# Enclosed delivery robot for hotels

## Who needs it, and why
Hotel groups, and the operators who lease robots to them, want room-service orders taken to the guest's door without staff. Goods stay locked in until the guest asks for them on a screen.

## What it must do
- Carry 20 kg in a closed cabin with powered doors.
- Take a bag 230 mm wide, 200 deep and 350 high, or four cups with bases up to 65 mm.
- Travel at 1 m/s, climb 7 degree ramps and cross 10 mm thresholds.
- Run 9 hours on a charge, at an average draw of 56 W.
- Pass a 750 mm doorway and turn round inside it.
- Stand no taller than 1,200 mm, so that a seated guest can use it.
- Weigh no more than 65 kg empty, so that two people can lift it.

## Safety and care
- The stop button halts it from full speed within 0.5 m.
- Without power it holds on the ramp, yet staff can still wheel it away.
- It must not drive down stairs.
- Doors open in 3 s at most, and press a trapped finger with no more than 50 N.
- A shut door withstands a 150 N push, and the top a hand leaning with 150 N.
- Half a litre spilt in the cabin must not reach the electrics.
- All circuits stay below 60 V DC.

## What it must fit
- The operators' existing dock: 29 V, 5 A, with two horizontal contacts centred 57 and 79 mm above the floor. The robot backs onto it.
- Dry indoor floors: carpet, tile, lift sills.

## Business
- 1,000 robots a year.
- Production cost up to €3,000 each.
- Tooling recovered within three years.

**Design reasoning**

**What the floor asks of the wheels**

I start with the ramp. At the brief's limit of 65 kg plus 20 kg, two drive wheels of 140 mm each need 85 × 9.81 × sin 7° × 0.07 / 2 = 3.6 N m. At 1 m/s they turn at 136 rpm. A 5.5 inch hub servo gives 5 N m rated and 12 peak at that speed without a gearbox. An in-line gear motor with a brake would have to fit in the 81 mm between wheel and battery, and it doesn't. The hub motor also holds a spring-applied brake of 6 N m, which covers the ramp without power.

Turning round in a doorway calls for a round base with the drive wheels on its middle line and castors before and behind. On a rigid base that layout fails at the foot of the ramp: the castors bridge the corner and the drive wheels hang about 11 mm in the air. Sprung drive wheels would reach the floor, but their grip would be set by the springs and wouldn't grow with the load.

So I put both hub motors and the front castor on one U-shaped rocker, pivoted 55 mm ahead of the axle. The body rests on that pivot and on the rear castor. All four wheels stay down, and the drive wheels take about 70% of whatever rests on the pivot ((184 − 55) / 184). The ramp's foot turns the rocker about 5.6 degrees; it has 6 each way, between rubber buffers. It is 8 mm steel plate, laser cut with two ears bent up, in bought pillow blocks under the deck.

The price of this is that the body can pitch forward on its pivot. Two caged springs on the rocker's nose resist that. Each is squeezed from 127 to 90 mm at 1.9 N/mm, so the pair gives 2 × 70 N × 0.095 m = 13 N m. They stop 0.5 mm short of the deck, so on the level they take no load off the drive wheels. An oil damper, nearly level and 70 mm below the pivot, lets the body back down; its relief valve opens at 350 N.

**Stacking it up**

The heavy things go low. The 25.6 V, 20 Ah battery lies between the wheels: 512 Wh / 56 W = 9.1 hours. Above it a 4 mm steel deck carries driver, computer, fuses and scanner. The cabin stands on that. The frame is flat plates spaced by posts, pillars and slotted profiles. A welded frame would need a fixture and straightening, whereas laser-cut plates bring most holes in their places and need only simple jigs for drilling and tapping. The profiles and the roof are aluminium, because they sit high.

**Doors that fit a round body**

Leaves that slide aside would need pockets out to 326 mm from the middle, in a body of 242 mm radius. One hinged door would reach nearly 200 mm ahead of the base when open. Two leaves on vertical shafts reach only 34 mm ahead, so I take those.

A worm gear motor at 10 rpm drives each shaft through a 20 to 30 tooth belt: 40 degrees a second, 2.3 s for 90 degrees. A worm can't be pushed back, so a clutch in the door's pulley slips at 0.5 N m. That is 4 N at the meeting edge and 28 N on a finger 18 mm from the pivot. A spring-thrown solenoid bolt locks each leaf. A bar at the sill and another at the lintel lie 0.3 mm behind the shut leaves and take a push.

The leaf is alike top and bottom, so one mould serves both sides. The wheel arches and the two halves of the base's light ring share moulds in the same way.

**Skin and cabin**

At 1,000 a year for three years, I expect injection moulds to pay for the outside. Thermoformed shells have cheaper tools, but each would need trimming and its bosses glued in. The two tall shells have 3.7 mm walls in HIPS, which fills so tall a part from one gate more readily than ABS; paint hides the gate and keeps cleaners off. The smaller mouldings of skin and cabin are ABS, and the light guides acrylic. Draft is 1 degree on most walls and 3 where mould steel shuts on steel.

The shells hang from the roof, with 1.5 mm over the light ring for scatter and growth. The cabin liner is one moulding. A 70 mm dam behind the doors makes a tub of its floor, and a tray with four wells lies in it. A foam strip seals the lower part of the liner's mouth to the shell and the door shafts.

Brackets and mounts are laser-cut sheet, bent where needed. Posts are turned and bars sawn. Motors, castors, bearings, locks, sensors and most electronics are bought.

**Stopping, seeing and wiring**

The stop button makes the driver brake at 1.5 m/s² and then set the brakes: 1² / (2 × 1.5) = 0.33 m. Timers drop the main contactor after 1.2 s. A small standby battery frees the brakes while a second button is held, even when the main pack is flat.

For stairs, a depth camera looks down 25 degrees and sees the floor from about 0.9 m ahead. A floor sensor in the skirt looks forward and down, and six drop sensors guard slow turns and reversing.

The motors' leads rise beside the rocker's pivot, where they hardly move. The trunk to the roof runs behind the cabin through split grommets. The leads of top cap and rear shell have slack, so either can be laid aside while connected.

**Putting it together**

The base comes first: bottom plate, posts and rear castor, then the deck with the rocker pinned under it. The skirt comes up from below. The cabin is built on its own floor and set on the pillars, the roof closes it, and the belts are tensioned. Front shell, rear shell and top cap follow. The battery goes in last, through a hatch underneath.

**Against the brief**

- Payload and ramp: met on torque. At the estimated 55 kg empty, each wheel needs 3.1 N m of its rated 5. Grip, to climb and to hold, isn't shown: the load left on the drive wheels has to be worked out, above all at the ramp's foot, where the springs relieve them.
- Speed: met, 1 m/s.
- Bag: met. The open leaves leave 257 mm between screw heads, and a bag passes between their upper and lower lugs; there are 236 mm behind the dam, about 395 mm above the tray and 390 over the dam.
- Cups: met, four wells, flat over 69 mm at the bottom.
- Thresholds: to be tested. A 38 mm castor needs 1.9 times its load to climb 10 mm from rest, about 260 N, and the motors' rated push is 143 N. Their peak of 343 N would do it only with good grip, so I count on a run-up, which I estimate at 0.3 m/s. Larger castors would raise the whole stack. The brief doesn't ask for a climb from rest, so they must come only if the run-up fails its test. Stopped against a sill, the robot first backs off by 0.3² / (2 × 1.5) = 0.03 m.
- Floors: to be tested. Carpet adds drag, and so torque and draw. The gap at a lift's sill may be 35 mm wide (EN 81-20), and a 38 mm castor sinks 19 − √(19² − 17.5²) = 11.6 mm into it, deeper than a threshold is high. If it sticks there at the run-up's speed, larger castors are needed.
- Running time: met with a new battery, 9.1 hours; missed once it ages, for nothing is in hand. To last until it has aged to 80%, the pack must hold 56 × 9 / 0.8 = 630 Wh, or 25 Ah, at about 1.3 kg more. Built like the present one it would be 26 mm taller, and under 15 mm are free below the deck, so it must be packed at least a tenth closer; whether such a pack can be bought is to be checked.
- Doorway: met. The base is 492 mm wide and sweeps 558 mm over the charging contacts.
- Height: met, 1,045 mm over the stop button.
- Mass: 55 kg by estimate; to be weighed.
- Stopping: 0.33 m plus the driver's response; to be tested, above all on a smooth ramp.
- Holding and wheeling away: met on torque, 6 N m of brake against 3.1, and the release button.
- Stairs: to be tested. In reverse the tail sensors see an edge only 30 mm before the rear castor reaches it, so the speed must be kept under √(2 × 1.5 × 0.03) = 0.3 m/s, by a margin for the driver's response. Until that castor has swung round from forward travel, the margin is only 2 mm, so reversing must begin at a crawl, under 0.07 m/s.
- Door time: met, 2.3 s after 0.1 s for the bolts. Finger force: 28 N where I expect a finger to reach; to be tested nearer the pivot. Closer than 10 mm the clutch allows over 50 N (0.5 / 0.01). The leaves' heels pass frame and liner with under 2 mm, too little for a guard. Left whole, the front corners of both bars would lie 6 mm from the pivots, where the clutch allows 83 N (0.5 / 0.006), so they are notched by 14 mm each way. What is left of the bars stands 20 mm from the pivots, and a finger up to 14 mm thick lies free in the notch; a thicker one is the case to test, and may still meet those 83 N. So the notches must become deeper, with another stop for the open leaves, whose heels meet the 6 mm left there, or the clutch be set to 50 × 0.006 = 0.3 N m, if that still moves the leaf.
- Push on a door: backed by both bars; to be tested. Hand on the top: ribs bear on posts from the roof; strength to be tested. It doesn't tip the body: even at the front edge it gives 150 N × 0.16 m = 24 N m, against 13 from the springs and, by estimate, about 20 from the body's own weight.
- Spill: to be tested. A loaded tray traps air underneath, so I count only the gaps of 41 mm at its sides. In a hard stop on the way down a ramp the liquid's surface slopes by (1.5 + 9.81 × sin 7°) / (9.81 × cos 7°) = 0.277, and the tub's floor by another 0.017. A 15 mm dam would then keep back about 0.03 litre. At 70 mm it is 2 × 41 × 70² / (2 × 0.294) = 683,000 mm³, or about 0.6 litre less the round corners, against the half litre asked. That holds only while the rear castor stays down. Should a full load pitch the body 6 degrees onto its buffers in such a stop, the slope grows to tan(15.5° + 6°) + 0.017 = 0.411, and the tub keeps back 2 × 41 × 70² / (2 × 0.411) = 489,000 mm³ at most, which is too little; the stronger springs must hold the body down there too. How far it sloshes beyond that, the test must show. The seal must keep out whatever runs over the dam.
- Voltage: met, 29 V at most.
- Dock: met, with 10 mm high strips at 57 and 79 mm.
- Cost and recovery of the tooling: not costed; both have to be reckoned before the moulds are ordered. Shared moulds, laser-cut plates and bought drives serve it.

Three weak spots remain. A forward push of about 40 N at the top can lift the empty robot's rear castor, until the buffers stop it at 6 degrees. The springs must be stronger, at some cost in grip at a ramp's foot; how strong has to be worked out against that grip, and the push that topples the whole robot has to be worked out and tested. These springs, the larger battery and the deeper notches or weaker clutch aren't in the model that follows; all must be in before release. Changing the battery means raising the robot in a workshop. The screen's shallow well has no drain and must be wiped.

design.py (build123d, millimetres) builds the pieces and their assembly, and ends with product, the parts list, where each made piece names the folder of its shop programs. Its other words: bodies: what moves as one, the first standing still; joins: how the copies of a body hold; joints: a tree, each at 0 in the pose drawn; stops: copies that meet at the end of a range; loops: pins that close a linkage; couples: gears, screws, belts and cables; followers: pushed along until they touch; rolls: how it runs on the floor; springs: their two ends; cables: drawn only; order: each copy with the way it comes from, and how far; show: about six seconds of the product at work; along: threaded on before the wire is fixed; carries: the load of its use; yearly: how many are made in a year; spec: the ratings, loads, sizes and flows of such a product; drives: what moves each axis; tools: tool points with their payload. Part 1 of 4:

FILE: design.py
"""Hotel delivery robot: a round differential-drive base under a cabin with two powered doors. The doors face -Y."""

import math
from functools import cache

from build123d import *


# ---- Skin
BASE_R = 242
WALL = 3.7  # the two tall shells
SHELF_T, NICHE_T = 4.3, 2.6  # sill, brow and scanner slot; floor and sides of the doors' niche
PAN = 3.5  # wall of the skirt
COVER = 3  # smaller mouldings
DRAFT, SHUT_OFF = 1, 3  # the second where a mould's steel shuts on steel
COVE, ROOT = 1.5, 1  # inside corners of the mouldings: between walls; at a lip's root and where thick walls meet
SKIN = [(100, 242, 2), (220, 242, 2), (340, 242, 2), (460, 242, 2), (580, 239.4, 2.03), (700, 234, 2.12), (820, 228, 2.26), (940, 219, 2.48), (1060, 209, 2.7)]  # height, half width, fullness of the front
SKIRT_Z, SKIRT_EDGE = 33, 34
RING_Z, RING_H, RING_R = 108, 6, 246
SPIGOT_R, SPIGOT_T, SPIGOT_H = 237.7, 3, 7
CARRIER_R, CARRIER_T, CHANNEL_H, STRIP_W, STRIP_T = 231, 2.5, 10, 8, 1.5  # a wall behind the ring carries its LED strip
SHELL_GAP = 1.5  # the shells hang from the roof; this gap over the light ring takes up their scatter and growth
SHELL_Z = RING_Z + RING_H + SHELL_GAP
TOP_Z, TOP_SLOPE, CAP_H, CAP_EDGE = 1002, 4, 18, 5
TOP = Plane((0, 0, TOP_Z), (1, 0, 0), (0, -math.sin(math.radians(TOP_SLOPE)), math.cos(math.radians(TOP_SLOPE))))
SEAM_Z, SEAM_PITCH, SEAM_IN, SEAM_POCKET = 326, 212, 13, 9  # four screws down each flank
SEAM_BOSS_L, RELIEF_W, RELIEF_T = 110, 16, 1
FINGER_W, FINGER_T, FINGER_L, FINGER_PLAY = 5, 1.6, 5, 0.2  # fingers reach behind the next cover and keep each seam flush
REAR_FINGER_L = 6  # these enter first
ARCH = [(90, SHELL_Z), (80, 195), (62, 268), (46, 295), (26, 305)]  # half outline: across, height
ARCH_GAP, ARCH_LAP, ARCH_BACK_R = 0.7, 8, 237.8
GRILLE_Z, GRILLE_D, GRILLE_HOLE, GRILLE_PITCH = 201, 60, 3.5, 5.8
SLOT_Z, SLOT_H, SLOT_Y, SLOT_END = 329, 29, -52, 9
SCANNER_Y, NOTCH_R = -184, 46
GUARD_X, GUARD_Y, GUARD_D = 19, -220, 6
SONAR_D, SONAR_GAP, SONAR_HIGH, SONAR_LOW, SONAR_FAN = 20, 29, 380, 88, 30
EYE_Z, EYE_W, EYE_H, EYE_Y, EYE_T = 972, 95, 23, -211, 3  # camera window
CLIFF_Z, CLIFF_W, CLIFF_H, CLIFF_TILT, CLIFF_DEEP = 55, 32, 6, 20, 8.5  # the floor sensor looks down, square to the skirt's round edge
PROBE_D, PROBE_L = 8, 24  # barrel of the drop sensors and the dock receiver
NOSE_DROP = (58, -220, 40)
WHEEL_DROP, TAIL_DROP = (192, -95, 34), (75, 200, 34)
REAR_SONAR_Z, RECEIVER_Z = 188, 282
CAMERA_TILT, CAMERA_LENS, CAMERA_DEEP = 25, (-202, 977), 25  # it looks down, and sees the floor from 0.9 m ahead
SKIRT_SCREW_TURN, SKIRT_SCREW_Z = 55, 84
SKIRT_LEG_R = 226  # the light ring passes outside the skirt's brackets
SCREEN_Y, SCREEN_W, SCREEN_L, SCREEN_BEVEL, SCREEN_SUNK = 16, 226, 142, 10, 4
SCREEN_HOLES, SCREEN_LIP, GLASS, GLASS_T = (256, 120), 1.5, (SCREEN_W + 10, SCREEN_L + 10, 6), 2
GASKET_T, GASKET_SQUEEZED, GASKET_WINDOW = 1.5, 1, (SCREEN_W + 1, SCREEN_L + 1, 3.5)  # between the glass and the cap's lip
PAD_Y, PAD_W, PAD_L, PAD_SUNK = -129, 76, 72, 2
STOP_Y, STOP_D, STOP_RISE, STOP_BEZEL = 124, 24, 16, 34
BRAKE_BUTTON_Y, BRAKE_BUTTON_D = 158, 14
BRAKE_BUTTON_THREAD, BRAKE_BUTTON_DEEP, BRAKE_BUTTON_TRAVEL = 12, 25, 1.5  # it frees the wheels while it is held
DOCK_W, DOCK_H, DOCK_Z, DOCK_SEAT, DOCK_Y = 110, 54, 68, 228, 268  # charging block
DOCK_NOSE, DOCK_STEP, DOCK_GROOVE, DOCK_GROOVE_PITCH = 13, 1, (3, 0.8), 12
DOCK_SCREWS = 78
CONTACT_L, CONTACT_H, CONTACT_T, CONTACT_GAP = 80, 10, 8, 22
CONTACT_SCREWS, TERMINAL_X = 50, 15
FAN_Z, FAN_Y, FAN_S, FAN_T, FAN_HOLES = 235, 226, 60, 15, 50
BUTTON_Z, BUTTON_Y = 310, 241  # on/off button

# ---- Doors
DOOR_W, DOOR_H, DOOR_R, DOOR_Z, DOOR_Y, DOOR_SEAM = 326, 472, 22, 688, -160, 2
DOOR_GAP, FRAME_W, FRAME_T, FRAME_LIP = 3, 9, 7.5, 2
FRAME_CHAMFER = 1  # the door light's back edge clears the niche's round corner
RECESS_Y, SILL_SLOPE, BROW_SLOPE = -154, 15, 13
LEAF_EDGE = 1.5
LEAF_T, LEAF_SCREW_PITCH = 20, 190
PIVOT_X, PIVOT_Y, SWING, SWING_STOP = 136, -145, 90, 92
SHAFT_SQ, SHAFT_NECK, SHAFT_D, SHAFT_FLAT, END_FLOAT = 10, 9.6, 7.96, 3.4, 0.6
SHAFT_LEAD, CAM_SEAT_D, CAM_SEAT_FLAT, CAM_SEAT_L = 1.5, 6.5, 2.5, 1.7
DOOR_STOP_L, DOOR_STOP_W, DOOR_STOP_H, DOOR_STOP_SCREWS, DOOR_STOP_THREAD = 260, 20, 12, 120, 7
DOOR_STOP_NOTCH = 14  # room for a finger beside the pivots
DOOR_STOP_Y = DOOR_Y + LEAF_T + 0.3 + DOOR_STOP_W / 2
LOCK_X, LOCK_THREAD, LOCK_D, LOCK_L, BOLT_D, BOLT_STROKE = 25, 10, 20, 24, 6, 6  # a solenoid bolt for each leaf
LUG_Y, LUG_W, LUG_T, LUG_END, LUG_HOLE = 225.5, 18, 2.6, 14, 8  # it drops into this lug on the leaf's back, or rests on it if the leaf is ajar
LUG_LEAD = (1, 6)  # the lug's tip is bevelled toward the lock bar: deep, long
HANGER_W, HANGER_WEB_Y, HANGER_Y, HANGER_END = 24, -114, -102, 8  # two hangers tie the lock bar to the roof

# ---- Running gear
WHEEL_D, WHEEL_W, TRACK = 140, 43, 376
WHEEL_WELL = (158, 215, 156)  # inner and outer side, length
CASTOR_D, CASTOR_W, CASTOR_Y, CASTOR_TRAIL, CASTOR_WELL = 38, 20, 184, 14, 37
CASTOR_H, CASTOR_PLATE, CASTOR_HOLES, CASTOR_SWING = 56, 50, 40, 9  # the front castor swings forward with the rocker
HUB_D, AXLE_D, AXLE_FLATS = 118, 15, 12  # 5.5 inch hub servo
ROCKER_T, ROCKER_BEND, ROCKER_SWING = 8, 10, 6  # the foot of a 7 degree ramp takes 5.6 degrees
ARM_X, ARM_W, ARM_END = 142, 34, 62  # outer side, width and rear end of the rocker's arms
ROCKER_NOSE = [(ARM_X, -130), (95, -183), (30, -210)]
ROCKER_THROAT = [(ARM_X - ARM_W, -112), (70, -166), (42, -166), (30, -154)]
ROCKER_Y, EAR_W, EAR_END = -55, 40, 16  # the pivot
PILLOW_H, PILLOW_L, PILLOW_W, PILLOW_HOLES, PILLOW_FOOT, PILLOW_RING = 19, 71, 16, 56, 6, 11  # pillow block KP001
PIN_D, PIN_L, PIN_THREAD = 12, 25, 10  # shoulder screw ISO 7379; its nut draws the bearing's ring against the ear
BLOCK_W, BLOCK_L, BLOCK_H, BLOCK_GRIP, BLOCK_SCREWS, BLOCK_PINS = 30, 62, 22, 0.5, 30, 50  # it stands off the rocker by BLOCK_GRIP
BLOCK_PIN, PILLAR_PIN = (5, 20), (2.5, 12)  # spring pins ISO 8752
BUFFER_D, BUFFER_H, BUFFER_X = (16, 13.4), 3, (85, 116)  # front and rear pair
SPRING_X, SPRING_Y, SPRING_GAP = 103, -150, 0.5  # two caged springs stand on the rocker's nose, just short of the deck
SPRING_WIRE, SPRING_D, SPRING_COILS, SPRING_FREE = 2.2, 24, 12, 127  # 1.9 N/mm, 71 N as caged
GUIDE_D, GUIDE_THREAD, GUIDE_WASHER, GUIDE_WAY = 12, 16, (18, 6.4, 1.6), 24  # each one's guide rises through a hole in the deck
SEAT_D, SEAT_T, SEAT_SPIGOT_D, SEAT_L = 32, 4, 19, 42
DAMPER_X, DAMPER_Y, DAMPER_POST_L = 133, (45, 140), 25  # its ends on the rocker's left arm and on a post of the bottom plate
DAMPER_STROKE, DAMPER_ROD, DAMPER_TUBE, DAMPER_BODY, DAMPER_END = 20, 6, 15, 50, 16  # it stands at half its stroke
BALL_D, BALL_RISE, BALL_THREAD = 8, 9, 8  # the damper's ball studs, M6

# ---- Frame
PLATE_R, PLATE_T, DECK_R, DECK_T, SHEET, THIN = 206, 6, 220, 4, 3, 2
POST_D, POST_L, PILLAR_SQ, PILLAR_L, UPRIGHT_SQ, UPRIGHT_L = 20, 120, 16, 260, 20, 528
BAR_EDGE = 0.5  # lead-in on shaft ends and bores
PLATE_Z = SKIRT_Z + PAN
PLATE_TOP = PLATE_Z + PLATE_T
DECK_Z = PLATE_TOP + POST_L
DECK_TOP = DECK_Z + DECK_T
FLOOR_Z = DECK_TOP + PILLAR_L
FLOOR_TOP = FLOOR_Z + DECK_T
ROOF_Z = FLOOR_TOP + UPRIGHT_L
ROOF_TOP = ROOF_Z + DECK_T
FRONT_POST, REAR_POST, PLATE_NOSE = (58, -142), (105, 150), (-168, -143)  # the plate ends, and is notched, where the rocker dips
PILLAR_X, PILLAR_Y, REAR_PILLAR, PILLAR_PIN_AT, PILLAR_SLOT = 186, -30, (135, 150), 5, 4
SIDE_UPRIGHT, REAR_UPRIGHT_X = (186, -70), 80
PAN_SCREW_AT = [(125, -145), (172, -92), (172, 92), (84, 178)]
CASTOR_BRIDGE, CASTOR_FOOT_X, CASTOR_FOOT_Y = (60, 54), 57, (168, 190)
SKIRT_FOOT_R = (179, 191)
BROW_Y, BROW_W, BROW_TOP, BROW_SCREW_X, BROW_SCREW_Z = -182, 20, 987, 60, 976
ARCH_LEDGE_X, ARCH_LEDGE_T, ARCH_SCREW_X, ARCH_SCREW_Y = 197, 3, 206, 42
CAP_SCREW_X, CAP_SCREW_UP, CAP_TAB_IN, CAP_TAB_W = (167, 136), 8, 6, 18  # front and rear pair
CAP_POST_X, CAP_POST_Y, CAP_POST_L = 90, (-74, 106), (40, 50)
GROMMET_D, LANE, TRUNK_X, TRUNK_Y = 25, 4.2, 22, 178  # cables lie LANE off a grommet's middle
MOTOR_LEAD, BRAKE_LEAD, BRAKE_LANE = 6, 2.6, 6  # both leave a hub motor's axle
MOTOR_WAY, BATTERY_WAY, SONAR_WAY, CHARGE_WAY, ROOF_WAY = (92, -62), (62, 158), (72, -172), (0, 190), (68, -130)

# ---- Cabin
LINER_Y, LINER_L, LINER_GAP, LINER_SCREW_Z = -149, 280, 5, (520, 860)
LINER_FOOT_X, THIN_NUT = 60, 2.2  # the liner stands on four rubber feet; the rear two on a nut
FOOT_D = 15  # diameter at the product
FOOT_D2 = 12.6  # diameter at the floor
FOOT_H = 15  # height of the foot, without the stud
FOOT_STUD = 4  # stud thread: M
FOOT_L = 13  # stud length
FOOT_PLATE = 1.5  # plate thickness
TRAY_W, TRAY_L, TRAY_H, TRAY_WALL, TRAY_Y, CUP_D, CUP_PITCH = 250, 224, 62, 2.5, 5, 80, (120, 110)
DAM_Y, DAM_T, DAM_H, RIDGE_W, RIDGE_H, TRAY_PLAY = -113, 5, 70, 5.4, 4, 0.7
SEAL_W, SEAL_T, SEAL_H, SEAL_PRESS = 19, 5, 50, 2.4
BELT_SPAN, DOOR_TEETH, MOTOR_TEETH, BELT_PITCH, BELT_W = 74.8, 30, 20, 3, 9  # HTD 3M, 225 long
MOTOR_HOLES = [(x, y) for x in (-25, 8) for y in (-9, 9)]  # 46 x 32 worm gearbox
MOTOR_PLATE, MOTOR_PLATE_SCREWS, MOTOR_WINDOW, MOTOR_SLIDE = (48, 64), 50, (-80, 19, 36), 5  # the window: from, to and across
SWITCH_T, SWITCH_PITCH = 6.4, 9.5  # subminiature microswitch
LEVER_HINGE, LEVER_ROLLER, ROLLER_D, LEVER_LIFT, LEVER_TRAVEL, LEVER_PRESS = (-8.6, 7.6), (16, 3.4), 4.8, 12.5, 10.5, 9  # its roller lever; the last three in degrees; it trips at 7.5
SWITCH_PLATE, SWITCH_PLATE_Y, SWITCH_SLOTS, SWITCH_SLIDE = (30, 22), -4, (10, -8.5), 3
CAM_R, CAM_W, CAM_THREAD, CAM_DWELL, CAM_FLANK = 25, 14, 10, 4, 35  # the last two in degrees
SWITCH_Z = FLOOR_Z - THIN - SWITCH_T
CAM_Z = SWITCH_Z + (SWITCH_T + THIN) / 2

# ---- Electrics
BATTERY, STRAP_W, STRAP_SCREWS, FOAM_T, FOAM_SQUEEZED = (170, 210, 105), 60, (36, 240), 5, 3.5
HATCH, HATCH_CORNER, HATCH_SCREWS, PLUG_BAY = (212, 260), 10, (194, 170), (36, 45)
SCANNER_Z, SCANNER_HOLE_R, MOUNT_WEB_Y, MOUNT_SCREWS = 299, 26, -135, (70, -116)
SLOT_COVER_W, SLOT_COVER_Z, SLOT_COVER_BACK, SLOT_COVER_SCREWS = 120, (272, 301, 309, 348), -44, (60, 281)
CASE_HOLES, FUSE_HOLES, CONTACTOR_HOLES, CAMERA_HOLES = (138, 72), 72, 54, 45
DRIVER_AT, COMPUTER_AT, FUSE_AT, BRANCH_AT, CONTACTOR_AT, BOND_AT = (0, -48), (-52, 82), (90, 122), (165, 60), (135, -114), (120, -8)
STANDBY, STANDBY_AT, STANDBY_HOLES = (42, 80, 72), (-160, 62), 96  # the battery that frees the brakes
POWER_BOARD, POWER_BOARD_AT = (110, 100), (92, 52)
DOOR_BOARD, DOOR_BOARD_AT = (100, 90), (0, -72)
BOARD_T, BOARD_EDGE, BOARD_CORNER, STANDOFF_L = 1.6, 5, 3, 8
PACK_VOLTS = 25.6
POWER_PLUGS = {"battery": (-38, 42), "charge": (-24, 42), "pack": (-6, 43), "button": (11, 42), "stop": (28, 43), "fan": (49, 28), "coil": (49, 8), "doors": (49, -12),
               "standby": (-49, 31), "release": (-49, 20), "brakes": (-49, 6), "driver": (-49, -9), "computer": (-34, -42), "ring": (-16, -43), "bus": (28, -43)}
DOOR_PLUGS = {"right switches": (-29, 39), "bus": (-10, 39), "supply": (8, 39), "left switches": (28, 39), "right motor": (-44, 18), "left motor": (44, 18), "light": (44, -2),
              "right lock": (-32, -39), "left lock": (32, -39)}

UP = (Align.CENTER, Align.CENTER, Align.MIN)
DOWN = (Align.CENTER, Align.CENTER, Align.MAX)
SIDES = (-1, 1)
CLEAR = {3: 3.4, 4: 4.5, 5: 5.5, 6: 6.6, 10: 10.5}  # clearance holes for metric screws
COARSE_M4 = 4.8  # ISO 273 coarse, where a long pattern of screws meets a moulding
PITCH = {2: 0.4, 3: 0.5, 4: 0.7, 5: 0.8, 6: 1, 10: 1.5}


def tan(degrees):
    return math.tan(math.radians(degrees))


def polar(r, degrees):
    return r * math.cos(math.radians(degrees)), r * math.sin(math.radians(degrees))


def facing(y, z=0, x=0):
    """An upright sketch plane at y, whose normal points to the front."""
    return Plane((x, y, z), (1, 0, 0), (0, -1, 0))


def both(x, y):
    return [(-x, y), (x, y)]


def four(x, y):
    return both(x, -y) + both(x, y)


def grid(centre, across, along):
    return [(centre[0] + x, centre[1] + y) for x, y in four(across / 2, along / 2)]


def board_holes(size, centre=(0, 0)):
    return grid(centre, size[0] - 2 * BOARD_EDGE, size[1] - 2 * BOARD_EDGE)


POSTS = both(*FRONT_POST) + both(*REAR_POST)
PILLARS = both(PILLAR_X, PILLAR_Y) + both(*REAR_PILLAR)
PILLAR_PINS = [(x + side * PILLAR_PIN_AT, y + side * PILLAR_PIN_AT) for x, y in PILLARS[:2] for side in SIDES]
UPRIGHTS = both(*SIDE_UPRIGHT) + both(REAR_UPRIGHT_X, LINER_Y + LINER_L + UPRIGHT_SQ / 2)
PIVOTS, TRUNK = both(PIVOT_X, PIVOT_Y), both(TRUNK_X, TRUNK_Y)
PAN_SCREWS = [p for at in PAN_SCREW_AT for p in both(*at)]
CASTOR_FEET = [p for y in CASTOR_FOOT_Y for p in both(CASTOR_FOOT_X, y)]
ROCKER_Z, EAR_X = DECK_Z - PILLOW_H, ARM_X + ROCKER_BEND
PILLOWS = both(EAR_X - PILLOW_RING, ROCKER_Y)
PILLOW_FEET = [(x, y + side * PILLOW_HOLES / 2) for x, y in PILLOWS for side in SIDES]
DROPS = [(side * x, y, z) for x, y, z in (NOSE_DROP, WHEEL_DROP, TAIL_DROP) for side in SIDES]
DECK_WAYS = [BATTERY_WAY, SONAR_WAY, CHARGE_WAY]
CAP_POSTS = [both(CAP_POST_X, y) for y in CAP_POST_Y]
GUIDES, HANGER_FEET = both(SPRING_X, SPRING_Y), both(DOOR_STOP_SCREWS / 2, HANGER_Y)
DAMPER_STUD, DAMPER_POST = [[(DAMPER_X, y)] for y in DAMPER_Y]


# ---------------------------------------------------------------- Skin


def skin_row(z):
    """Half width and fullness at any height."""
    k = min(int((z - SKIN[0][0]) / (SKIN[1][0] - SKIN[0][0])), len(SKIN) - 2)
    t = (z - SKIN[k][0]) / (SKIN[k + 1][0] - SKIN[k][0])
    return [a + t * (b - a) for a, b in zip(SKIN[k][1:], SKIN[k + 1][1:])]


def skin_point(z, degrees, inset=0):
    """The skin in the direction degrees from +X: round behind, fuller in front, drafted from the seam at y = 0."""
    half, full = skin_row(z)
    c, s = polar(1, degrees)
    n = full if s < 0 else 2
    way = Vector(math.copysign(abs(c) ** (n - 1), c), math.copysign(abs(s) ** (n - 1), s)).normalized()
    r = half * ((abs(c) ** n + abs(s) ** n) ** (-1 / n) - tan(DRAFT) * abs(s) * (1 - abs(s)) ** 4)
    return Vector(r * c, r * s, z) - way * inset


@cache
def skin(side, inset=0):
    """The front (-1) or rear (1) half of the body, solid."""
    sections = []
    for z, *_ in SKIN:
        points = [skin_point(z, side * 7.5 * k, inset) for k in range(25)]
        sections.append(Wire([Edge.make_spline(points, parameters=list(range(25))), Edge.make_line(points[-1], points[0])]))
    return Solid.make_loft(sections)


def wall_point(near):
    """The inside of the shells, level with a point and in its direction."""
    hits = skin(1 if near.Y > 0 else -1, WALL).find_intersection_points(Axis((0, 0, near.Z), (near.X, near.Y, 0)))
    return min((point for point, _ in hits), key=lambda point: (point - near).length)


def rim_point(degrees, inset=0, up=0):
    """The skin where the sloping top meets it, in the top's own plane."""
    point = Vector(0, 0, TOP_Z)
    for _ in range(4):
        point = skin_point(TOP_Z + point.Y * tan(TOP_SLOPE), degrees, inset)
    flat = TOP.to_local_coords(point)
    return Vector(flat.X, flat.Y, up)


SEAM = [(side * (skin_row(z)[0] - SEAM_IN), z) for side in SIDES for z in (SEAM_Z + k * SEAM_PITCH for k in range(4))]


def door_outline(grow):
    """Both leaves as one rounded rectangle, larger by grow all round."""
    with BuildSketch() as outline:
        RectangleRounded(DOOR_W + 2 * grow, DOOR_H + 2 * grow, DOOR_R + grow)
    return outline.sketch


def arch_outline(grow, foot):
    """A wheel arch seen from the side, larger by grow, cut off at the height foot."""
    curve = [(ARCH[0][0] + 2.5, ARCH[0][1] - 25), *ARCH]
    ways = [Vector(b[0] - a[0], b[1] - a[1]).normalized() for a, b in zip([curve[0], *curve], [*curve[1:], curve[-1]])][:-1] + [Vector(-1, 0)]
    half = [(y + grow * way.Y, z - grow * way.X) for (y, z), way in zip(curve, ways)]
    with BuildSketch() as outline:
        with BuildLine():
            flank = Spline(half, tangents=(ways[0], ways[-1]))
            mirror(flank, Plane.YZ)
            for y, z in (half[0], half[-1]):
                Line((-y, z), (y, z))
        make_face()
        split(bisect_by=Plane((0, foot, 0), (1, 0, 0), (0, 1, 0)))
    return outline.sketch


def recess(grow):
    """The niche of the doors, with a falling sill and a rising brow."""
    rim, floor, depth = DOOR_GAP + FRAME_W + 0.5 + grow, RECESS_Y + min(grow, NICHE_T), 100
    up, down = depth * tan(BROW_SLOPE), depth * tan(SILL_SLOPE)
    lift, side = grow * tan(SILL_SLOPE), rim - grow + min(grow, NICHE_T)
    with BuildPart() as niche:
        with BuildSketch(facing(floor, DOOR_Z)):
            RectangleRounded(DOOR_W + 2 * side, DOOR_H + 2 * rim - 1.5 * lift, DOOR_R + rim)
        with BuildSketch(facing(floor - depth, DOOR_Z + (up - down) / 2)):
            RectangleRounded(DOOR_W + 2 * side + 2 * depth * tan(2 * DRAFT), DOOR_H + 2 * rim - 1.5 * lift + up + down, DOOR_R + rim)
        loft(ruled=True)
        fillet(niche.faces().sort_by(Axis.Y)[-1].edges(), COVE + min(grow, NICHE_T))
    return niche.part


def scanner_slot(grow):
    mouth, taper = -BASE_R - 10, (BASE_R + SLOT_Y) * tan(0.6)
    with BuildPart() as slot:
        with BuildSketch(Plane.YZ.shift_origin((0, 0, SLOT_Z))) as section:
            wide, narrow = SLOT_H / 2 + grow, SLOT_H / 2 + grow - taper
            Polygon((mouth, -wide), (SLOT_Y + grow, -narrow), (SLOT_Y + grow, narrow), (mouth, wide), align=None)
            fillet(section.vertices().group_by(Axis.X)[-1], SLOT_END + grow)
        extrude(amount=BASE_R + 10, both=True)
    return slot.part


def scanner_notch():
    """The scanner stands in this notch of the slot's floor. Its sides and its head lean, for the core that forms it."""
    back, head = SLOT_Y + 10, SLOT_Z + 12
    with BuildPart() as notch:
        with BuildSketch(Plane.XY.offset(SLOT_Z - SLOT_H)):
            with BuildLine():
                nose = CenterArc((0, SCANNER_Y), NOTCH_R, 180 + SHUT_OFF, 180 - 2 * SHUT_OFF)
                half = (nose @ 1).X + (back - (nose @ 1).Y) * tan(SHUT_OFF)
                Polyline(nose @ 1, (half, back), (-half, back), nose @ 0)
            make_face()
        extrude(amount=2 * SLOT_H, dir=(0, 0, 1))
        split(bisect_by=Plane(Location((0, SLOT_Y, head), (SHUT_OFF, 0, 0))), keep=Keep.BOTTOM)
    return notch.part


def seam_boss(x, z, side, d):
    """A screw boss along the pull, tied to the flank by a rib."""
    with BuildPart() as boss:
        with Locations(Plane((x, 0, z), z_dir=(0, side, 0))):
            Cone(d / 2, d / 2 + SEAM_BOSS_L * tan(DRAFT / 2), SEAM_BOSS_L, align=UP)
        with BuildSketch(facing(0, z, x + math.copysign(SEAM_IN / 2 + 1, x))):
            Rectangle(SEAM_IN, 1.6)
        extrude(amount=-side * 55, taper=-DRAFT / 2)
    return boss.part


def seam_fingers(side, tips):
    """Between the screws, ribs of this shell end in tips that lie behind the other one's edge."""
    with BuildPart() as fingers:
        for z in (SEAM_Z + (k + 0.5) * SEAM_PITCH + side * 10 for k in range(3)):
            wall = wall_point(skin_point(z, -side * DRAFT, WALL)).X
            inner, outer = wall - FINGER_W, wall + (-FINGER_PLAY if tips else 2)
            with BuildSketch(facing(0, z)):
                with GridLocations(inner + outer, 0, 2, 1):
                    Rectangle(outer - inner, FINGER_T)
            if tips:
                extrude(amount=REAR_FINGER_L if side > 0 else -FINGER_L, taper=3 * DRAFT)
            else:
                extrude(amount=-side * 75, taper=-DRAFT / 2)
    return fingers.part


def shell_outside(side):
    with BuildPart() as body:
        add(skin(side))
        split(bisect_by=Plane.XY.offset(SHELL_Z))
        split(bisect_by=TOP, keep=Keep.BOTTOM)
        add(seam_fingers(side, tips=True))
    return body.part


def arch_openings():
    with BuildPart() as openings:
        with BuildSketch(Plane.YZ.offset(BASE_R - 35), Plane.YZ.offset(-BASE_R - 10)):
            add(arch_outline(0, SKIN[0][0] + 2))
        extrude(amount=45, dir=(1, 0, 0))
    return openings.part


@cache
def front_outside():
    with BuildPart() as body:
        add(shell_outside(-1))
        add([recess(0), scanner_slot(0)], mode=Mode.SUBTRACT)
        with BuildSketch(facing(EYE_Y, EYE_Z)):
            SlotOverall(EYE_W + 0.4, EYE_H + 0.4)
        extrude(amount=12, taper=-DRAFT, mode=Mode.SUBTRACT)
    return body.part


SHELL_BOSSES = [(side * x, y, z) for x, y, z in ((PILLAR_X, PILLAR_Y - PILLAR_SQ / 2, SLOT_Z), (BROW_SCREW_X, BROW_Y, BROW_SCREW_Z)) for side in SIDES]
DOOR_LEAD_X, DOOR_LEAD_Z = 100, DOOR_Z + DOOR_H / 2 + DOOR_GAP + FRAME_W / 2


@cache
def front_hollow():
    with BuildPart() as bosses:  # for M4 inserts
        add([seam_boss(x, z, -1, 9) for x, z in SEAM])
        for x, y, z in SHELL_BOSSES:
            with BuildSketch(facing(y, z, x)):
                Circle(4.5)
            extrude(amount=40 if z > SLOT_Z else 12, taper=-DRAFT)
        for x, y, z in SHELL_BOSSES + [(x, 0, z) for x, z in SEAM]:
            with Locations(facing(y, z, x)):
                Cylinder(2.5, 9, align=UP, mode=Mode.SUBTRACT)
            with Locations(facing(y - 9, z, x)):
                Cone(2.5, 1.7, 90, align=UP, mode=Mode.SUBTRACT)
    with BuildPart() as reliefs:  # the wall is thinner where a boss runs into it, so that it doesn't sink
        with BuildSketch(facing(0)):
            with Locations(*[(x, z) for x, z in SEAM if z > SEAM_Z]):
                Rectangle(2 * SEAM_IN, RELIEF_W)
        extrude(amount=SEAM_BOSS_L, taper=DRAFT / 2)
        add(skin(-1, WALL - RELIEF_T), mode=Mode.INTERSECT)
    with BuildPart() as room:
        add(skin(-1, WALL))
        for shelf in (recess(SHELF_T), scanner_slot(SHELF_T)):
            add(shelf, mode=Mode.SUBTRACT)
            fillet(room.edges(Select.NEW), ROOT)
        add(reliefs.part)
        add(seam_fingers(-1, tips=False), mode=Mode.SUBTRACT)
        with BuildSketch(facing(EYE_Y + COVER, EYE_Z)):
            SlotOverall(EYE_W + 2 * COVER, EYE_H + 2 * COVER)
        extrude(amount=15, taper=-DRAFT, mode=Mode.SUBTRACT)
        add(bosses.part, mode=Mode.SUBTRACT)
        with BuildSketch(facing(RECESS_Y - 2, DOOR_Z)):  # doorway
            add(door_outline(DOOR_GAP + 1))
        extrude(amount=-12, taper=-DRAFT)
        with BuildSketch(facing(EYE_Y - 1, EYE_Z)):  # the camera's view
            SlotOverall(EYE_W - 5, EYE_H - 5)
        extrude(amount=-8, taper=-DRAFT)
        with BuildSketch(facing(-BASE_R - 0.5, SONAR_HIGH)):
            with GridLocations(SONAR_GAP, 0, 2, 1):
                Circle(SONAR_D / 2)
        extrude(amount=-12)
        with Locations(facing(RECESS_Y - 1, DOOR_LEAD_Z, DOOR_LEAD_X)):  # lead of the door light
            Cylinder(2.5, 8, align=DOWN)
        add([scanner_notch(), arch_openings()])
    return room.part


def make_front_shell():
    with BuildPart() as shell:
        add(front_outside())
        add(front_hollow(), mode=Mode.SUBTRACT)
    return shell.part


@cache
def rear_outside():
    with BuildPart() as body:
        add(shell_outside(1))
        with Locations(*[facing(WALL, z, x) for x, z in SEAM]):  # screw pockets
            Cone(SEAM_POCKET / 2 + 1, SEAM_POCKET / 2, 110, align=DOWN, mode=Mode.SUBTRACT)
        with Locations(facing(BUTTON_Y, BUTTON_Z)):
            Cylinder(11, 3, align=DOWN, mode=Mode.SUBTRACT)
    return body.part


@cache
def rear_hollow():
    with BuildPart() as bosses:
        add([seam_boss(x, z, 1, SEAM_POCKET + 3.6) for x, z in SEAM])
        with BuildSketch(facing(FAN_Y, FAN_Z)):
            with GridLocations(FAN_HOLES, FAN_HOLES, 2, 2):
                Circle(4.5)
        extrude(amount=-14, taper=-DRAFT)
        with BuildSketch(facing(FAN_Y, FAN_Z)):
            with GridLocations(FAN_HOLES, FAN_HOLES, 2, 2):
                Circle(2.5)
        extrude(amount=-10, mode=Mode.SUBTRACT)
        with Locations(facing(BUTTON_Y - WALL, BUTTON_Z)):
            Cone(15, 14, 3, align=DOWN)
        with BuildSketch(facing(BASE_R - 12, RECEIVER_Z)):
            Circle(PROBE_D / 2 + 2)
        extrude(amount=-10, taper=-DRAFT)
    with BuildPart() as room:
        add(skin(1, WALL))
        add([bosses.part, seam_fingers(1, tips=False)], mode=Mode.SUBTRACT)
        with Locations(*[facing(0, z, x) for x, z in SEAM]):
            Cylinder(COARSE_M4 / 2, WALL + 1, align=DOWN)
        with BuildSketch(facing(BASE_R + 0.5, FAN_Z)):  # fan outlet
            with GridLocations(0, 7.5, 1, 5):
                SlotOverall(56, 4)
        extrude(amount=10, taper=-DRAFT)
        with Locations(facing(BUTTON_Y, BUTTON_Z)):
            Cylinder(8.1, 2 * WALL, align=UP)
        with BuildSketch(facing(BASE_R + 0.5)):  # rear sonar and dock receiver
            add(holes((SONAR_D, both(SONAR_GAP / 2, REAR_SONAR_Z)), (PROBE_D + 0.1, [(0, RECEIVER_Z)])))
        extrude(amount=15)
        add(arch_openings())
    return room.part


def make_rear_shell():
    with BuildPart() as shell:
        add(rear_outside())
        add(rear_hollow(), mode=Mode.SUBTRACT)
    return shell.part


def cap_body(inset):
    """In the plane of the top: its rim follows the shells, and its upper edge is round."""
    height, edge = CAP_H - inset, CAP_EDGE - inset
    rim = lambda back, up: Wire([Edge.make_spline([rim_point(7.5 * k + 90, inset + up * tan(2 * DRAFT) + back - 0.5, up) for k in range(48)], periodic=True, parameters=list(range(49)))])
    rounding = [rim(edge - back, height - edge + up) for back, up in (polar(edge, a) for a in (0, 22.5, 45, 67.5, 90))]
    band, crown = Solid.make_loft([rim(0, 0), rounding[0]], ruled=True), Solid.make_loft(rounding)
    return Solid(Shell([*band.faces().sort_by(Axis.Z)[:-1], *crown.faces().sort_by(Axis.Z)[1:]])).fix()


def cap_screw_place(x, side):
    """A plane on the outside of the cap's rim, facing outward, with its Y up; side is -1 in front and 1 behind."""
    turn = min((side * k / 2 for k in range(360)), key=lambda a: abs(rim_point(a).X - x))
    a, b, c = (rim_point(turn + k, CAP_SCREW_UP * tan(2 * DRAFT) - 0.5, CAP_SCREW_UP) for k in (-1, 0, 1))
    out = Vector(c.Y - a.Y, a.X - c.X).normalized() + Vector(0, 0, tan(2 * DRAFT))
    out = TOP.from_local_coords(out) - TOP.origin
    return Plane(TOP.from_local_coords(b), (-out.Y, out.X, 0), out)


CAP_SCREWS = [cap_screw_place(way * x, side) for x, side in zip(CAP_SCREW_X, SIDES) for way in SIDES]
SCREEN_EAR = CAP_H - 13  # the screen's ears lie at this height in the cap


CAP_FINGERS = (-160, -20, 20, 75, 105, 160)  # degrees round the rim


def cap_fingers(tips):
    """Ribs inside the cap's rim, whose tips reach down behind the shells' upper edge."""
    with BuildPart() as fingers:
        for turn in CAP_FINGERS:
            wall = TOP.to_local_coords(wall_point(TOP.from_local_coords(rim_point(turn, WALL))))
            inner, outer = -FINGER_W, -FINGER_PLAY if tips else 3
            with BuildSketch(Plane((wall.X, wall.Y, 0), rim_point(turn) - rim_point(turn, WALL), (0, 0, 1))):
                with Locations(((inner + outer) / 2, 0)):
                    Rectangle(outer - inner, FINGER_T)
            if tips:
                extrude(amount=-FINGER_L, taper=3 * DRAFT)
            else:
                extrude(amount=CAP_H - 2, taper=-DRAFT / 2)
    return fingers.part


@cache
def cap_outside():
    with BuildPart() as body:
        add(cap_body(0))
        for depth, grow in ((0, SCREEN_BEVEL), (SCREEN_SUNK, 0)):
            with BuildSketch(Plane((0, SCREEN_Y, CAP_H - depth))):
                RectangleRounded(SCREEN_W + 2 * grow, SCREEN_L + 2 * grow, 3 + grow)
        loft(mode=Mode.SUBTRACT)
        with BuildSketch(Plane((0, PAD_Y, CAP_H))):  # card pad
            RectangleRounded(PAD_W, PAD_L, 8)
        extrude(amount=-PAD_SUNK, taper=30, mode=Mode.SUBTRACT)
        with Locations((0, STOP_Y, CAP_H)):
            Cone(STOP_BEZEL / 2, STOP_BEZEL / 2 - 0.6, 1.5, align=UP)
            Cone(STOP_BEZEL / 2 - 2.6, STOP_BEZEL / 2 - 2, 1.5, align=UP, mode=Mode.SUBTRACT)
        add(cap_fingers(tips=True))
    return body.part


@cache
def cap_hollow():
    ceiling, pads = CAP_H - COVER, []
    for place in CAP_SCREWS:  # two ribs bear on each of the roof's tabs
        seat = Plane(TOP.location.inverse() * place.offset(-CAP_TAB_IN).location)
        with BuildPart() as pad:
            with BuildSketch(Plane((seat.origin.X, seat.origin.Y, 0), (seat.z_dir.X, seat.z_dir.Y, 0), (0, 0, 1))):
                with GridLocations(0, 9, 1, 2):
                    Rectangle(2 * CAP_TAB_IN - 2, 1.8)
            extrude(amount=CAP_H - 2, taper=-DRAFT / 2)
            split(bisect_by=seat)
        pads.append(pad.part)
    with BuildPart() as room:
        add(cap_body(COVER))
        add([*pads, cap_fingers(tips=False)], mode=Mode.SUBTRACT)
        with BuildSketch(Plane((0, SCREEN_Y, ceiling))):  # seat of the screen
            RectangleRounded(SCREEN_W + 2 * SCREEN_BEVEL + 2, SCREEN_L + 2 * SCREEN_BEVEL + 2, 14)
        extrude(amount=COVER - SCREEN_SUNK - SCREEN_LIP, taper=66, mode=Mode.SUBTRACT)
        with BuildSketch(Plane((0, PAD_Y, ceiling))):
            RectangleRounded(PAD_W + 4, PAD_L + 4, 10)
        extrude(amount=-PAD_SUNK, taper=30, mode=Mode.SUBTRACT)
        with BuildSketch(Plane((0, SCREEN_Y, ceiling))):  # ribs
            with GridLocations(290, 0, 2, 1):
                Rectangle(1.8, 220)
        extrude(amount=-7, taper=DRAFT / 2, mode=Mode.SUBTRACT)
        for y, length in zip(CAP_POST_Y, CAP_POST_L):  # these bear on the roof's posts when a hand leans on the top
            foot = TOP.to_local_coords(Vector(0, y, ROOF_TOP + length + 0.3))
            with BuildSketch(Plane((0, foot.Y, ceiling))):
                Rectangle(290, 1.8)
                with GridLocations(2 * CAP_POST_X, 0, 2, 1):
                    Rectangle(1.8, 12)
            extrude(amount=foot.Z - ceiling, taper=DRAFT / 2, mode=Mode.SUBTRACT)
        with Locations((0, SCREEN_Y, SCREEN_EAR)):
            with GridLocations(*SCREEN_HOLES, 2, 2):
                Cone(3, 3.2, ceiling - SCREEN_EAR, align=UP, mode=Mode.SUBTRACT)
                Cone(1.2, 1.1, ceiling - SCREEN_EAR, align=UP)
        with BuildSketch(Plane((0, SCREEN_Y, CAP_H - SCREEN_SUNK + 0.5))):
            RectangleRounded(SCREEN_W + 0.2, SCREEN_L + 0.2, 3.1)
        extrude(amount=-6, taper=-DRAFT)
        with Locations((0, STOP_Y, CAP_H)):
            Cylinder(8.1, 2 * COVER, align=DOWN)
        with Locations((0, BRAKE_BUTTON_Y, CAP_H)):
            Cylinder(BRAKE_BUTTON_THREAD / 2 + 0.1, 2 * COVER, align=DOWN)
    return room.part


def make_top_cap():
    with BuildPart() as cap:
        add(cap_outside())
        add(cap_hollow(), mode=Mode.SUBTRACT)
        with Locations(*[TOP.location.inverse() * place.location for place in CAP_SCREWS]):
            Cylinder(CLEAR[3] / 2, 10, mode=Mode.SUBTRACT)
    return cap.part


GLASS_TOP = CAP_H - SCREEN_SUNK - SCREEN_LIP - GASKET_SQUEEZED


def make_screen_gasket():
    """A frame of closed-cell foam with adhesive on both faces; the screen's screws squeeze it by a third."""
    with BuildPart() as gasket:
        with BuildSketch():
            RectangleRounded(*GLASS)
            RectangleRounded(*GASKET_WINDOW, mode=Mode.SUBTRACT)
        extrude(amount=GASKET_T)
    return gasket.part


def bowl(inset):
    """The skirt, solid, with a flat seat behind for the charging block."""
    with BuildPart() as body:
        with BuildSketch(Plane.XZ) as section:
            foot = BASE_R - inset - (RING_Z - SKIRT_Z - inset) * tan(DRAFT)
            Polygon((0, SKIRT_Z + inset), (foot, SKIRT_Z + inset), (BASE_R - inset, RING_Z), (0, RING_Z), align=None)
            fillet(section.vertices().group_by(Axis.Y)[0].sort_by(Axis.X)[-1], SKIRT_EDGE - inset)
        revolve(axis=Axis.Z)
        with BuildSketch(Plane((0, DOCK_SEAT + 15, DOCK_Z + DOCK_H / 2 + 0.5 + inset))):
            Rectangle(DOCK_W + 1 + 2 * inset, 30 + 2 * inset)
        extrude(amount=-70, taper=-DRAFT / 2, mode=Mode.SUBTRACT)
    return body.part


def radial(degrees, z, r=BASE_R):
    """A plane on the base's side that faces outward, so many degrees from the nose."""
    return Plane((*polar(r, degrees - 90), z), (*polar(1, degrees), 0), (*polar(1, degrees - 90), 0))


SKIRT_SONARS = [radial(k * SONAR_FAN, SONAR_LOW) for k in (-1, 0, 1)]
SKIRT_SCREWS = [radial(side * SKIRT_SCREW_TURN, SKIRT_SCREW_Z, BASE_R - (RING_Z - SKIRT_SCREW_Z) * tan(DRAFT)) for side in SIDES]
DOCK = Plane((0, DOCK_SEAT - (DOCK_H / 2 + 0.5) * tan(DRAFT / 2), DOCK_Z), (-1, 0, 0), (0, 1, -tan(DRAFT / 2)))
DOCK_LEAD = 14  # hole for the charging leads


CLIFF_WAY = Vector(0, *polar(1, 180 + CLIFF_TILT))
CLIFF = Plane(Vector(0, -BASE_R + 3.5, CLIFF_Z) - CLIFF_WAY * CLIFF_DEEP, (1, 0, 0), CLIFF_WAY)


def plug_bay(grow):
    """Room behind the battery for its plug and the bend of its leads."""
    with BuildSketch() as bay:
        with Locations((BATTERY_WAY[0], BATTERY[1] / 2)):
            RectangleRounded(PLUG_BAY[0] + 2 * grow, 2 * (PLUG_BAY[1] + grow), 4 + grow)
    return bay.sketch


@cache
def skirt_hollow():
    inner, outer, length = WHEEL_WELL
    with BuildPart() as room:
        add(bowl(PAN))
        with BuildSketch(Plane.XY.offset(PLATE_Z)):  # two ribs bear on each bracket
            with PolarLocations((SKIRT_LEG_R + BASE_R) / 2 - 0.2, 2, -90 - SKIRT_SCREW_TURN, 4 * SKIRT_SCREW_TURN), GridLocations(0, 9, 1, 2):
                Rectangle(BASE_R - SKIRT_LEG_R, 2.4)
        extrude(amount=SKIRT_SCREW_Z + 8 - PLATE_Z, taper=DRAFT / 2, mode=Mode.SUBTRACT)
        with BuildSketch(Plane.XY.offset(SKIRT_Z - 1)):  # openings in the bottom
            RectangleRounded(HATCH[0] + 1.5, HATCH[1] + 1.5, HATCH_CORNER + 0.75)
            add(plug_bay(3.75))
            with GridLocations(inner + outer, 0, 2, 1):
                RectangleRounded(outer - inner, length, 12)
            with Locations((0, CASTOR_Y)):
                Circle(CASTOR_WELL)
            with Locations((0, -CASTOR_Y - CASTOR_SWING / 2)):
                SlotCenterToCenter(CASTOR_SWING, 2 * CASTOR_WELL, rotation=90)
            with Locations(*PAN_SCREWS):
                Circle(COARSE_M4 / 2)
            with Locations(*POSTS, *DAMPER_POST):  # the frame's screw heads lie in these
                Circle(6.5)
            with Locations(*CASTOR_FEET):  # and the tips of the castor bracket's screws in these
                Circle(3.5)
        extrude(amount=18, taper=-DRAFT)
        with Locations(*[(x, y, SKIRT_Z - 1) for x, y, _ in DROPS]):
            Cylinder(PROBE_D / 2 + 0.05, PROBE_L, align=UP)
    return room.part


def cliff_window():
    """The sensor's nose lies on its sloping sill; its head is level, so that it draws to the front."""
    length = 70
    grow, rise = 2 * length * tan(DRAFT), length * tan(CLIFF_TILT)
    with BuildPart() as window:
        with BuildSketch(CLIFF.offset(CLIFF_DEEP - PAN - 0.5)):
            RectangleRounded(CLIFF_W + 0.2, CLIFF_H + 0.2, CLIFF_H / 2)
        with BuildSketch(CLIFF.offset(CLIFF_DEEP - PAN - 0.5 + length)), Locations((0, rise / 2)):
            RectangleRounded(CLIFF_W + grow, CLIFF_H + grow + rise, (CLIFF_H + grow) / 2)
        loft(ruled=True)
    return window.part


def make_skirt():
    with BuildPart() as skirt:
        add(bowl(0))
        add([skirt_hollow(), cliff_window()], mode=Mode.SUBTRACT)
        with Locations(*SKIRT_SONARS):
            with GridLocations(SONAR_GAP, 0, 2, 1):
                Cylinder(SONAR_D / 2, 20, mode=Mode.SUBTRACT)
        with Locations(*SKIRT_SCREWS):
            Cylinder(CLEAR[4] / 2, 12, mode=Mode.SUBTRACT)
        with Locations(DOCK):
            Cylinder(DOCK_LEAD / 2, 12, mode=Mode.SUBTRACT)
            with GridLocations(DOCK_SCREWS, 0, 2, 1):
                Cylinder(CLEAR[4] / 2, 12, mode=Mode.SUBTRACT)
    return skirt.part


def ring_channel():
    """Open at the top, for the LED strip; a notch at the crown passes the strip's socket."""
    inner, floor, top = SPIGOT_R - SPIGOT_T, -CHANNEL_H / 2, RING_H / 2 + SPIGOT_H
    with BuildPart() as channel:
        with BuildSketch(Plane.XZ) as section:
            Polygon(*[(inner + z * tan(DRAFT), z) for z in (floor, top)], *[(CARRIER_R - z * tan(DRAFT), z) for z in (top, floor)], align=None)
            fillet(section.vertices().group_by(Axis.Y)[0], 0.8)
        revolve(axis=Axis.Z)
        with BuildSketch(facing(CARRIER_R + 1, top)):
            Trapezoid(SOCKET[0] + 3, top - floor, 90 - SHUT_OFF, rotation=180, align=(Align.CENTER, Align.MIN))
        extrude(amount=CARRIER_T + 2)
    return channel.part


def make_light_ring():
    """One half of the base's light line; its spigots locate skirt and shells. The LED strip stands in a channel behind them and shines outward."""
    inner, back, lean, top = SPIGOT_R - SPIGOT_T, CARRIER_R - CARRIER_T, SPIGOT_H * tan(DRAFT), RING_H / 2 + SPIGOT_H
    with BuildPart() as ring:
        with BuildSketch(Plane.XZ) as section:
            Polygon((inner, 0), (RING_R, 0), (RING_R - 0.1, RING_H / 2), (SPIGOT_R, RING_H / 2), (SPIGOT_R - lean, top), (inner + top * tan(DRAFT), top), align=None)
            fillet(section.vertices().sort_by(Axis.X)[-2], 2)
            mirror(about=Plane.XZ)
            levels = (CHANNEL_H / 2, 0, -CHANNEL_H / 2 - CARRIER_T)
            Polygon(*[(back + abs(z) * tan(DRAFT), z) for z in levels], (inner + 1, levels[-1]), (inner + 1, levels[0]), align=None)
        revolve(axis=Axis.Z, revolution_arc=179.9)
        add(ring_channel(), mode=Mode.SUBTRACT)
    return ring.part


def door_light_body():
    with BuildPart() as frame:
        with BuildSketch():
            add(door_outline(DOOR_GAP + FRAME_W))
        extrude(amount=FRAME_T, taper=DRAFT)
        chamfer(frame.edges().group_by(Axis.Z)[0], FRAME_CHAMFER)
        with BuildSketch():
            add(door_outline(DOOR_GAP))
        extrude(amount=FRAME_T, taper=-DRAFT, mode=Mode.SUBTRACT)
    return frame.part


def door_light_channel():
    """For the LED strip."""
    with BuildPart() as channel:
        with BuildSketch(Plane.YZ):
            with Locations((DOOR_H / 2 + DOOR_GAP + FRAME_W / 2, 0)):
                Trapezoid(FRAME_W - 2 * FRAME_LIP, 1.8, 90 - 2 * DRAFT, align=(Align.CENTER, Align.MIN))
        sweep(path=door_outline(DOOR_GAP + FRAME_W / 2).wire())
    return channel.part


def make_door_light():
    with BuildPart() as frame:
        add(door_light_body())
        add(door_light_channel(), mode=Mode.SUBTRACT)
    return frame.part


def make_camera_window():
    with BuildPart() as window:
        with BuildSketch():
            SlotOverall(EYE_W, EYE_H)
        extrude(amount=EYE_T)
    return window.part


SPEAKER_X, SPEAKER_D = BASE_R - 8.5, 57
GRILLE = [(0, 0)] + [polar(GRILLE_PITCH * ring, 60 * k / ring) for ring in range(1, 5) for k in range(6 * ring)]


def arch_layer(outer, inner, grow, foot, draft=DRAFT, rise=0):
    """A layer of the base's cylinder within the arch's outline; the arch stands on the +X side."""
    with BuildPart() as layer:
        with Locations((0, 0, SKIN[0][0])):
            Cylinder(outer, 250, align=UP, rotation=(0, 0, 180))
            Cylinder(inner, 250, align=UP, rotation=(0, 0, 180), mode=Mode.SUBTRACT)
        for back in (40, -2):
            with BuildSketch(Plane.YZ.offset(BASE_R - back)):
                add(arch_outline(grow + back * tan(draft), foot + (22 - back) * tan(rise)))
        loft(mode=Mode.INTERSECT)
    return layer.part

def make_wheel_arch():
    panel = arch_layer(BASE_R, ARCH_BACK_R, -ARCH_GAP, SHELL_Z, rise=DRAFT)
    with BuildPart() as arch:
        add(arch_layer(ARCH_BACK_R, ARCH_BACK_R - 2, ARCH_LAP, SHELL_Z + SPIGOT_H + 0.5, draft=0))  # lip behind the shells
        add(arch_layer(BASE_R, ARCH_BACK_R - 4, -ARCH_GAP - 2.5, SKIN[0][0]), mode=Mode.SUBTRACT)
        lip = arch.part
        add(panel)
        fillet([edge for edge in arch.edges() if edge.length > ARCH_LAP and max(part.distance_to(edge @ 0.5) for part in (lip, panel)) < 0.01], ROOT)
        with BuildPart(mode=Mode.PRIVATE) as inside:  # ledge on the deck and seat of the speaker
            with BuildSketch(Plane((ARCH_LEDGE_X, 0, DECK_TOP + ARCH_LEDGE_T / 2 + 0.05), (0, 1, 0), (1, 0, 0))):
                Rectangle(2 * ARCH_SCREW_Y + 24, ARCH_LEDGE_T - 0.25)
            extrude(amount=BASE_R - ARCH_LEDGE_X, taper=-DRAFT / 2)
            with BuildSketch(Plane((ARCH_SCREW_X, 0, DECK_TOP - 1))):
                with GridLocations(0, 2 * ARCH_SCREW_Y, 1, 2):
                    Circle(CLEAR[4] / 2)
                    Trapezoid(CLEAR[4] + 24 * tan(DRAFT), 12, 90 - DRAFT, rotation=-90, align=(Align.CENTER, Align.MAX))
            extrude(amount=10, mode=Mode.SUBTRACT)
            with Locations(Plane((SPEAKER_X, 0, GRILLE_Z), (0, 1, 0), (1, 0, 0))):
                Cone(SPEAKER_D / 2, SPEAKER_D / 2 + 0.2, 8, align=UP)
                Cone(SPEAKER_D / 2 - 2.5, SPEAKER_D / 2 - 2.7, 8, align=UP, mode=Mode.SUBTRACT)
            Cylinder(BASE_R - 2, 400, align=UP, rotation=(0, 0, 180), mode=Mode.INTERSECT)
        add(inside.part)
        fillet(arch.edges(Select.NEW).filter_by(lambda edge: edge.bounding_box().max.Z < GRILLE_Z), COVE)
        with BuildPart(mode=Mode.PRIVATE) as dish:
            with Locations(Plane((BASE_R, 0, GRILLE_Z), (0, 1, 0), (1, 0, 0))):
                Cylinder(GRILLE_D / 2, 10)
            Cylinder(BASE_R - 1, 400, align=UP, rotation=(0, 0, 180), mode=Mode.SUBTRACT)
        add(dish.part, mode=Mode.SUBTRACT)
        with BuildSketch(Plane((BASE_R, 0, GRILLE_Z), (0, 1, 0), (1, 0, 0))):
            with Locations(*GRILLE):
                Circle(GRILLE_HOLE / 2)
        extrude(amount=-7, mode=Mode.SUBTRACT)
    return arch.part


DOCK_DEPTH = DOCK_Y - DOCK_SEAT


def dock_body(inset):
    """Its nose steps in."""
    with BuildPart() as body:
        for step, depth in ((0, DOCK_DEPTH - DOCK_NOSE), (DOCK_STEP, DOCK_DEPTH)):
            with BuildSketch():
                RectangleRounded(DOCK_W - 1 - 2 * (step + inset), DOCK_H - 1 - 2 * (step + inset), 7 - step - inset)
            extrude(amount=depth - inset, taper=DRAFT)
        fillet(body.faces().sort_by(Axis.Z)[-1].edges(), 4 - inset)
    return body.part


@cache
def dock_outside():
    width, depth = DOCK_GROOVE
    with BuildPart() as body:
        add(dock_body(0))
        with BuildSketch(Plane.XY.offset(DOCK_DEPTH - 2 * DOCK_NOSE)):  # three grooves along each flank
            with GridLocations(DOCK_W - 1, DOCK_GROOVE_PITCH, 2, 3):
                Rectangle(2 * (depth + DOCK_STEP - 0.3), width)
        extrude(amount=2 * DOCK_NOSE, taper=-DRAFT, mode=Mode.SUBTRACT)
    return body.part


@cache
def dock_hollow():
    with BuildPart() as room:
        add(dock_body(COVER))
        with GridLocations(DOCK_SCREWS, 0, 2, 1):
            Cone(4.5, 4.9, DOCK_DEPTH - COVER, align=UP, mode=Mode.SUBTRACT)
            Cylinder(2.5, 9, align=UP)
            Cone(2.5, 2.1, DOCK_DEPTH - COVER, align=UP)
        with Locations((0, 0, DOCK_DEPTH - 1)):
            with GridLocations(CONTACT_SCREWS, CONTACT_GAP, 2, 2):
                Cylinder(CLEAR[3] / 2, 6)
        with BuildSketch(Plane.XY.offset(DOCK_DEPTH + 1)):  # the ring terminals lie on the brass itself
            with GridLocations(0, CONTACT_GAP, 1, 2):
                SlotCenterToCenter(2 * TERMINAL_X, 7.5)
        extrude(amount=-COVER - 2, taper=-DRAFT)
    return room.part


def make_charging_block():
    with BuildPart() as block:
        add(dock_outside())
        add(dock_hollow(), mode=Mode.SUBTRACT)
    return block.part


LEAF_SCREWS = [k * LEAF_SCREW_PITCH for k in (-1, 0, 1)]
LEAF_FACE = PIVOT_Y - DOOR_Y  # from the pivot to the leaf's face


def leaf_body(inset):
    """A leaf lying face up with its pivot along Y; it is alike top and bottom, so one moulding serves both sides."""
    inner, outer, back = DOOR_SEAM / 2 - PIVOT_X + inset, DOOR_W / 2 - PIVOT_X - inset, LEAF_FACE - LEAF_T
    with BuildPart() as body:
        with BuildSketch(Plane(((inner + outer) / 2, 0, back))) as outline:
            Rectangle(outer - inner, DOOR_H - 2 * inset)
            fillet(outline.vertices().group_by(Axis.X)[-1], DOOR_R - inset)
            fillet(outline.vertices().group_by(Axis.X)[0], max(4.5 - inset, COVE + 0.5))
        extrude(amount=LEAF_T - inset, taper=DRAFT)
        fillet(body.faces().sort_by(Axis.Z)[-1].edges(), COVE if inset else LEAF_EDGE)
    return body.part


LUG_X, LUG_HOLE_Z = LOCK_X - PIVOT_X, PIVOT_Y - DOOR_STOP_Y


def leaf_lugs():
    """The upper one takes the lock's bolt."""
    root, tip, (deep, long) = LEAF_FACE - COVER, LUG_HOLE_Z - LUG_END, LUG_LEAD
    with BuildPart() as lugs:
        with BuildSketch(Plane((LUG_X, 0, root))):
            with GridLocations(0, 2 * LUG_Y, 1, 2):
                Rectangle(LUG_W, LUG_T)
        extrude(amount=tip - root, taper=DRAFT / 2)
        fillet(lugs.edges().group_by(Axis.Z)[0].group_by(SortBy.LENGTH)[0], 5)
        for side in SIDES:
            split(bisect_by=Plane((0, side * (LUG_Y + LUG_T / 2 - deep), tip), (1, 0, 0), (0, -side * long, deep)))
    return lugs.part


@cache
def leaf_outside():
    with BuildPart() as body:
        add([leaf_body(0), leaf_lugs()])
    return body.part


@cache
def leaf_hollow():
    skin_z, seat = LEAF_FACE - COVER, SHAFT_SQ / 2
    with BuildPart() as room:
        add(leaf_body(COVER))
        add(leaf_lugs(), mode=Mode.SUBTRACT)
        with BuildSketch(Plane.XY.offset(skin_z)):  # ribs
            with Locations((-55, 0)):
                Rectangle(1.8, DOOR_H)
                with GridLocations(0, LEAF_SCREW_PITCH / 2, 1, 5):
                    Rectangle(170, 1.8)
        extrude(amount=seat - skin_z, taper=DRAFT / 2, mode=Mode.SUBTRACT)
        with Locations(*[(0, y, seat) for y in LEAF_SCREWS]):  # bosses for M4 inserts
            Cone(5, 5.2, skin_z - seat, align=UP, mode=Mode.SUBTRACT)
            Cylinder(2.5, skin_z - seat + 0.5, align=UP)
        with BuildSketch(Plane((0, 0, LEAF_FACE - LEAF_T), (1, 0, 0), (0, -1, 0))):  # the shaft lies in notches of the rim
            Trapezoid(SHAFT_SQ + 1.3, seat + LEAF_T - LEAF_FACE, 90 - SHUT_OFF, align=(Align.CENTER, Align.MIN))
        extrude(amount=DOOR_H, both=True)
    return room.part


def make_door_leaf():
    with BuildPart() as leaf:
        add(leaf_outside())
        add(leaf_hollow(), mode=Mode.SUBTRACT)
        with Locations(facing(0, LUG_HOLE_Z, LUG_X)):
            Cylinder(LUG_HOLE / 2, DOOR_H, mode=Mode.SUBTRACT)
    return leaf.part


# ---------------------------------------------------------------- Cabin


def liner_body(inset):
    with BuildPart() as body:
        with BuildSketch(facing(LINER_Y, DOOR_Z)):
            add(door_outline(LINER_GAP + COVER - inset))
        extrude(amount=inset - LINER_L, taper=DRAFT)
        fillet(body.faces().sort_by(Axis.Y)[-1].edges(), 14 - inset)
    return body.part


LINER_BACK = LINER_Y + LINER_L
LINER_SCREWS = [(x, z) for x, _ in UPRIGHTS[2:] for z in LINER_SCREW_Z]


def liner_floor(y):
    """Height of the cabin's floor, which rises with the draft."""
    return DOOR_Z - DOOR_H / 2 - LINER_GAP + (y - LINER_Y) * tan(DRAFT)


def on_floor(y):
    return Location((0, y, liner_floor(y)), (DRAFT, 0, 0))


TRAY = on_floor(TRAY_Y)


@cache
def liner_hollow():
    with BuildPart() as room:
        add(liner_body(COVER))
        with BuildSketch(Plane(TRAY * Location((0, -TRAY_L / 2, 0), (90, 0, 0)))):  # two ridges guide the tray
            with GridLocations(TRAY_W + 2 * TRAY_PLAY + RIDGE_W, 0, 2, 1), Locations((0, -1)):
                Trapezoid(RIDGE_W + 2 * tan(30), RIDGE_H + 1, 60, align=(Align.CENTER, Align.MIN))
        extrude(amount=-LINER_L, mode=Mode.SUBTRACT)
        with BuildSketch(Plane((0, LINER_Y, DOOR_Z))):  # notches for the door shafts
            with GridLocations(2 * PIVOT_X, 0, 2, 1):
                Trapezoid(13, 11, 90 - SHUT_OFF, align=(Align.CENTER, Align.MIN))
        extrude(amount=DOOR_H, both=True)
        with BuildSketch(Plane((DOOR_LEAD_X, LINER_Y, DOOR_Z))):  # and for the door light's lead
            Trapezoid(10, 14, 90 - SHUT_OFF, align=(Align.CENTER, Align.MIN))
        extrude(amount=DOOR_H)
        with Locations(*[facing(LINER_BACK, z, x) for x, z in LINER_SCREWS]):
            Cylinder(CLEAR[5] / 2, 2 * COVER, align=UP)
    return room.part


DOOR_STOPS = [on_floor(DOOR_STOP_Y), Location((0, DOOR_STOP_Y, 2 * DOOR_Z - liner_floor(DOOR_STOP_Y)), (180 - DRAFT, 0, 0))]
DOOR_STOP_HOLES = [place * Location((x, 0, -COVER), (180, 0, 0)) for place in DOOR_STOPS for x, _ in both(DOOR_STOP_SCREWS / 2, 0)]
LOCKS = [DOOR_STOPS[1] * Location((x, 0, -COVER), (180, 0, 0)) for x, _ in both(LOCK_X, 0)]
LINER_FEET = [both(LINER_FOOT_X, LINER_Y + (FLOOR_TOP + FOOT_H + nut + COVER - liner_floor(LINER_Y)) / tan(DRAFT)) for nut in (0, THIN_NUT)]
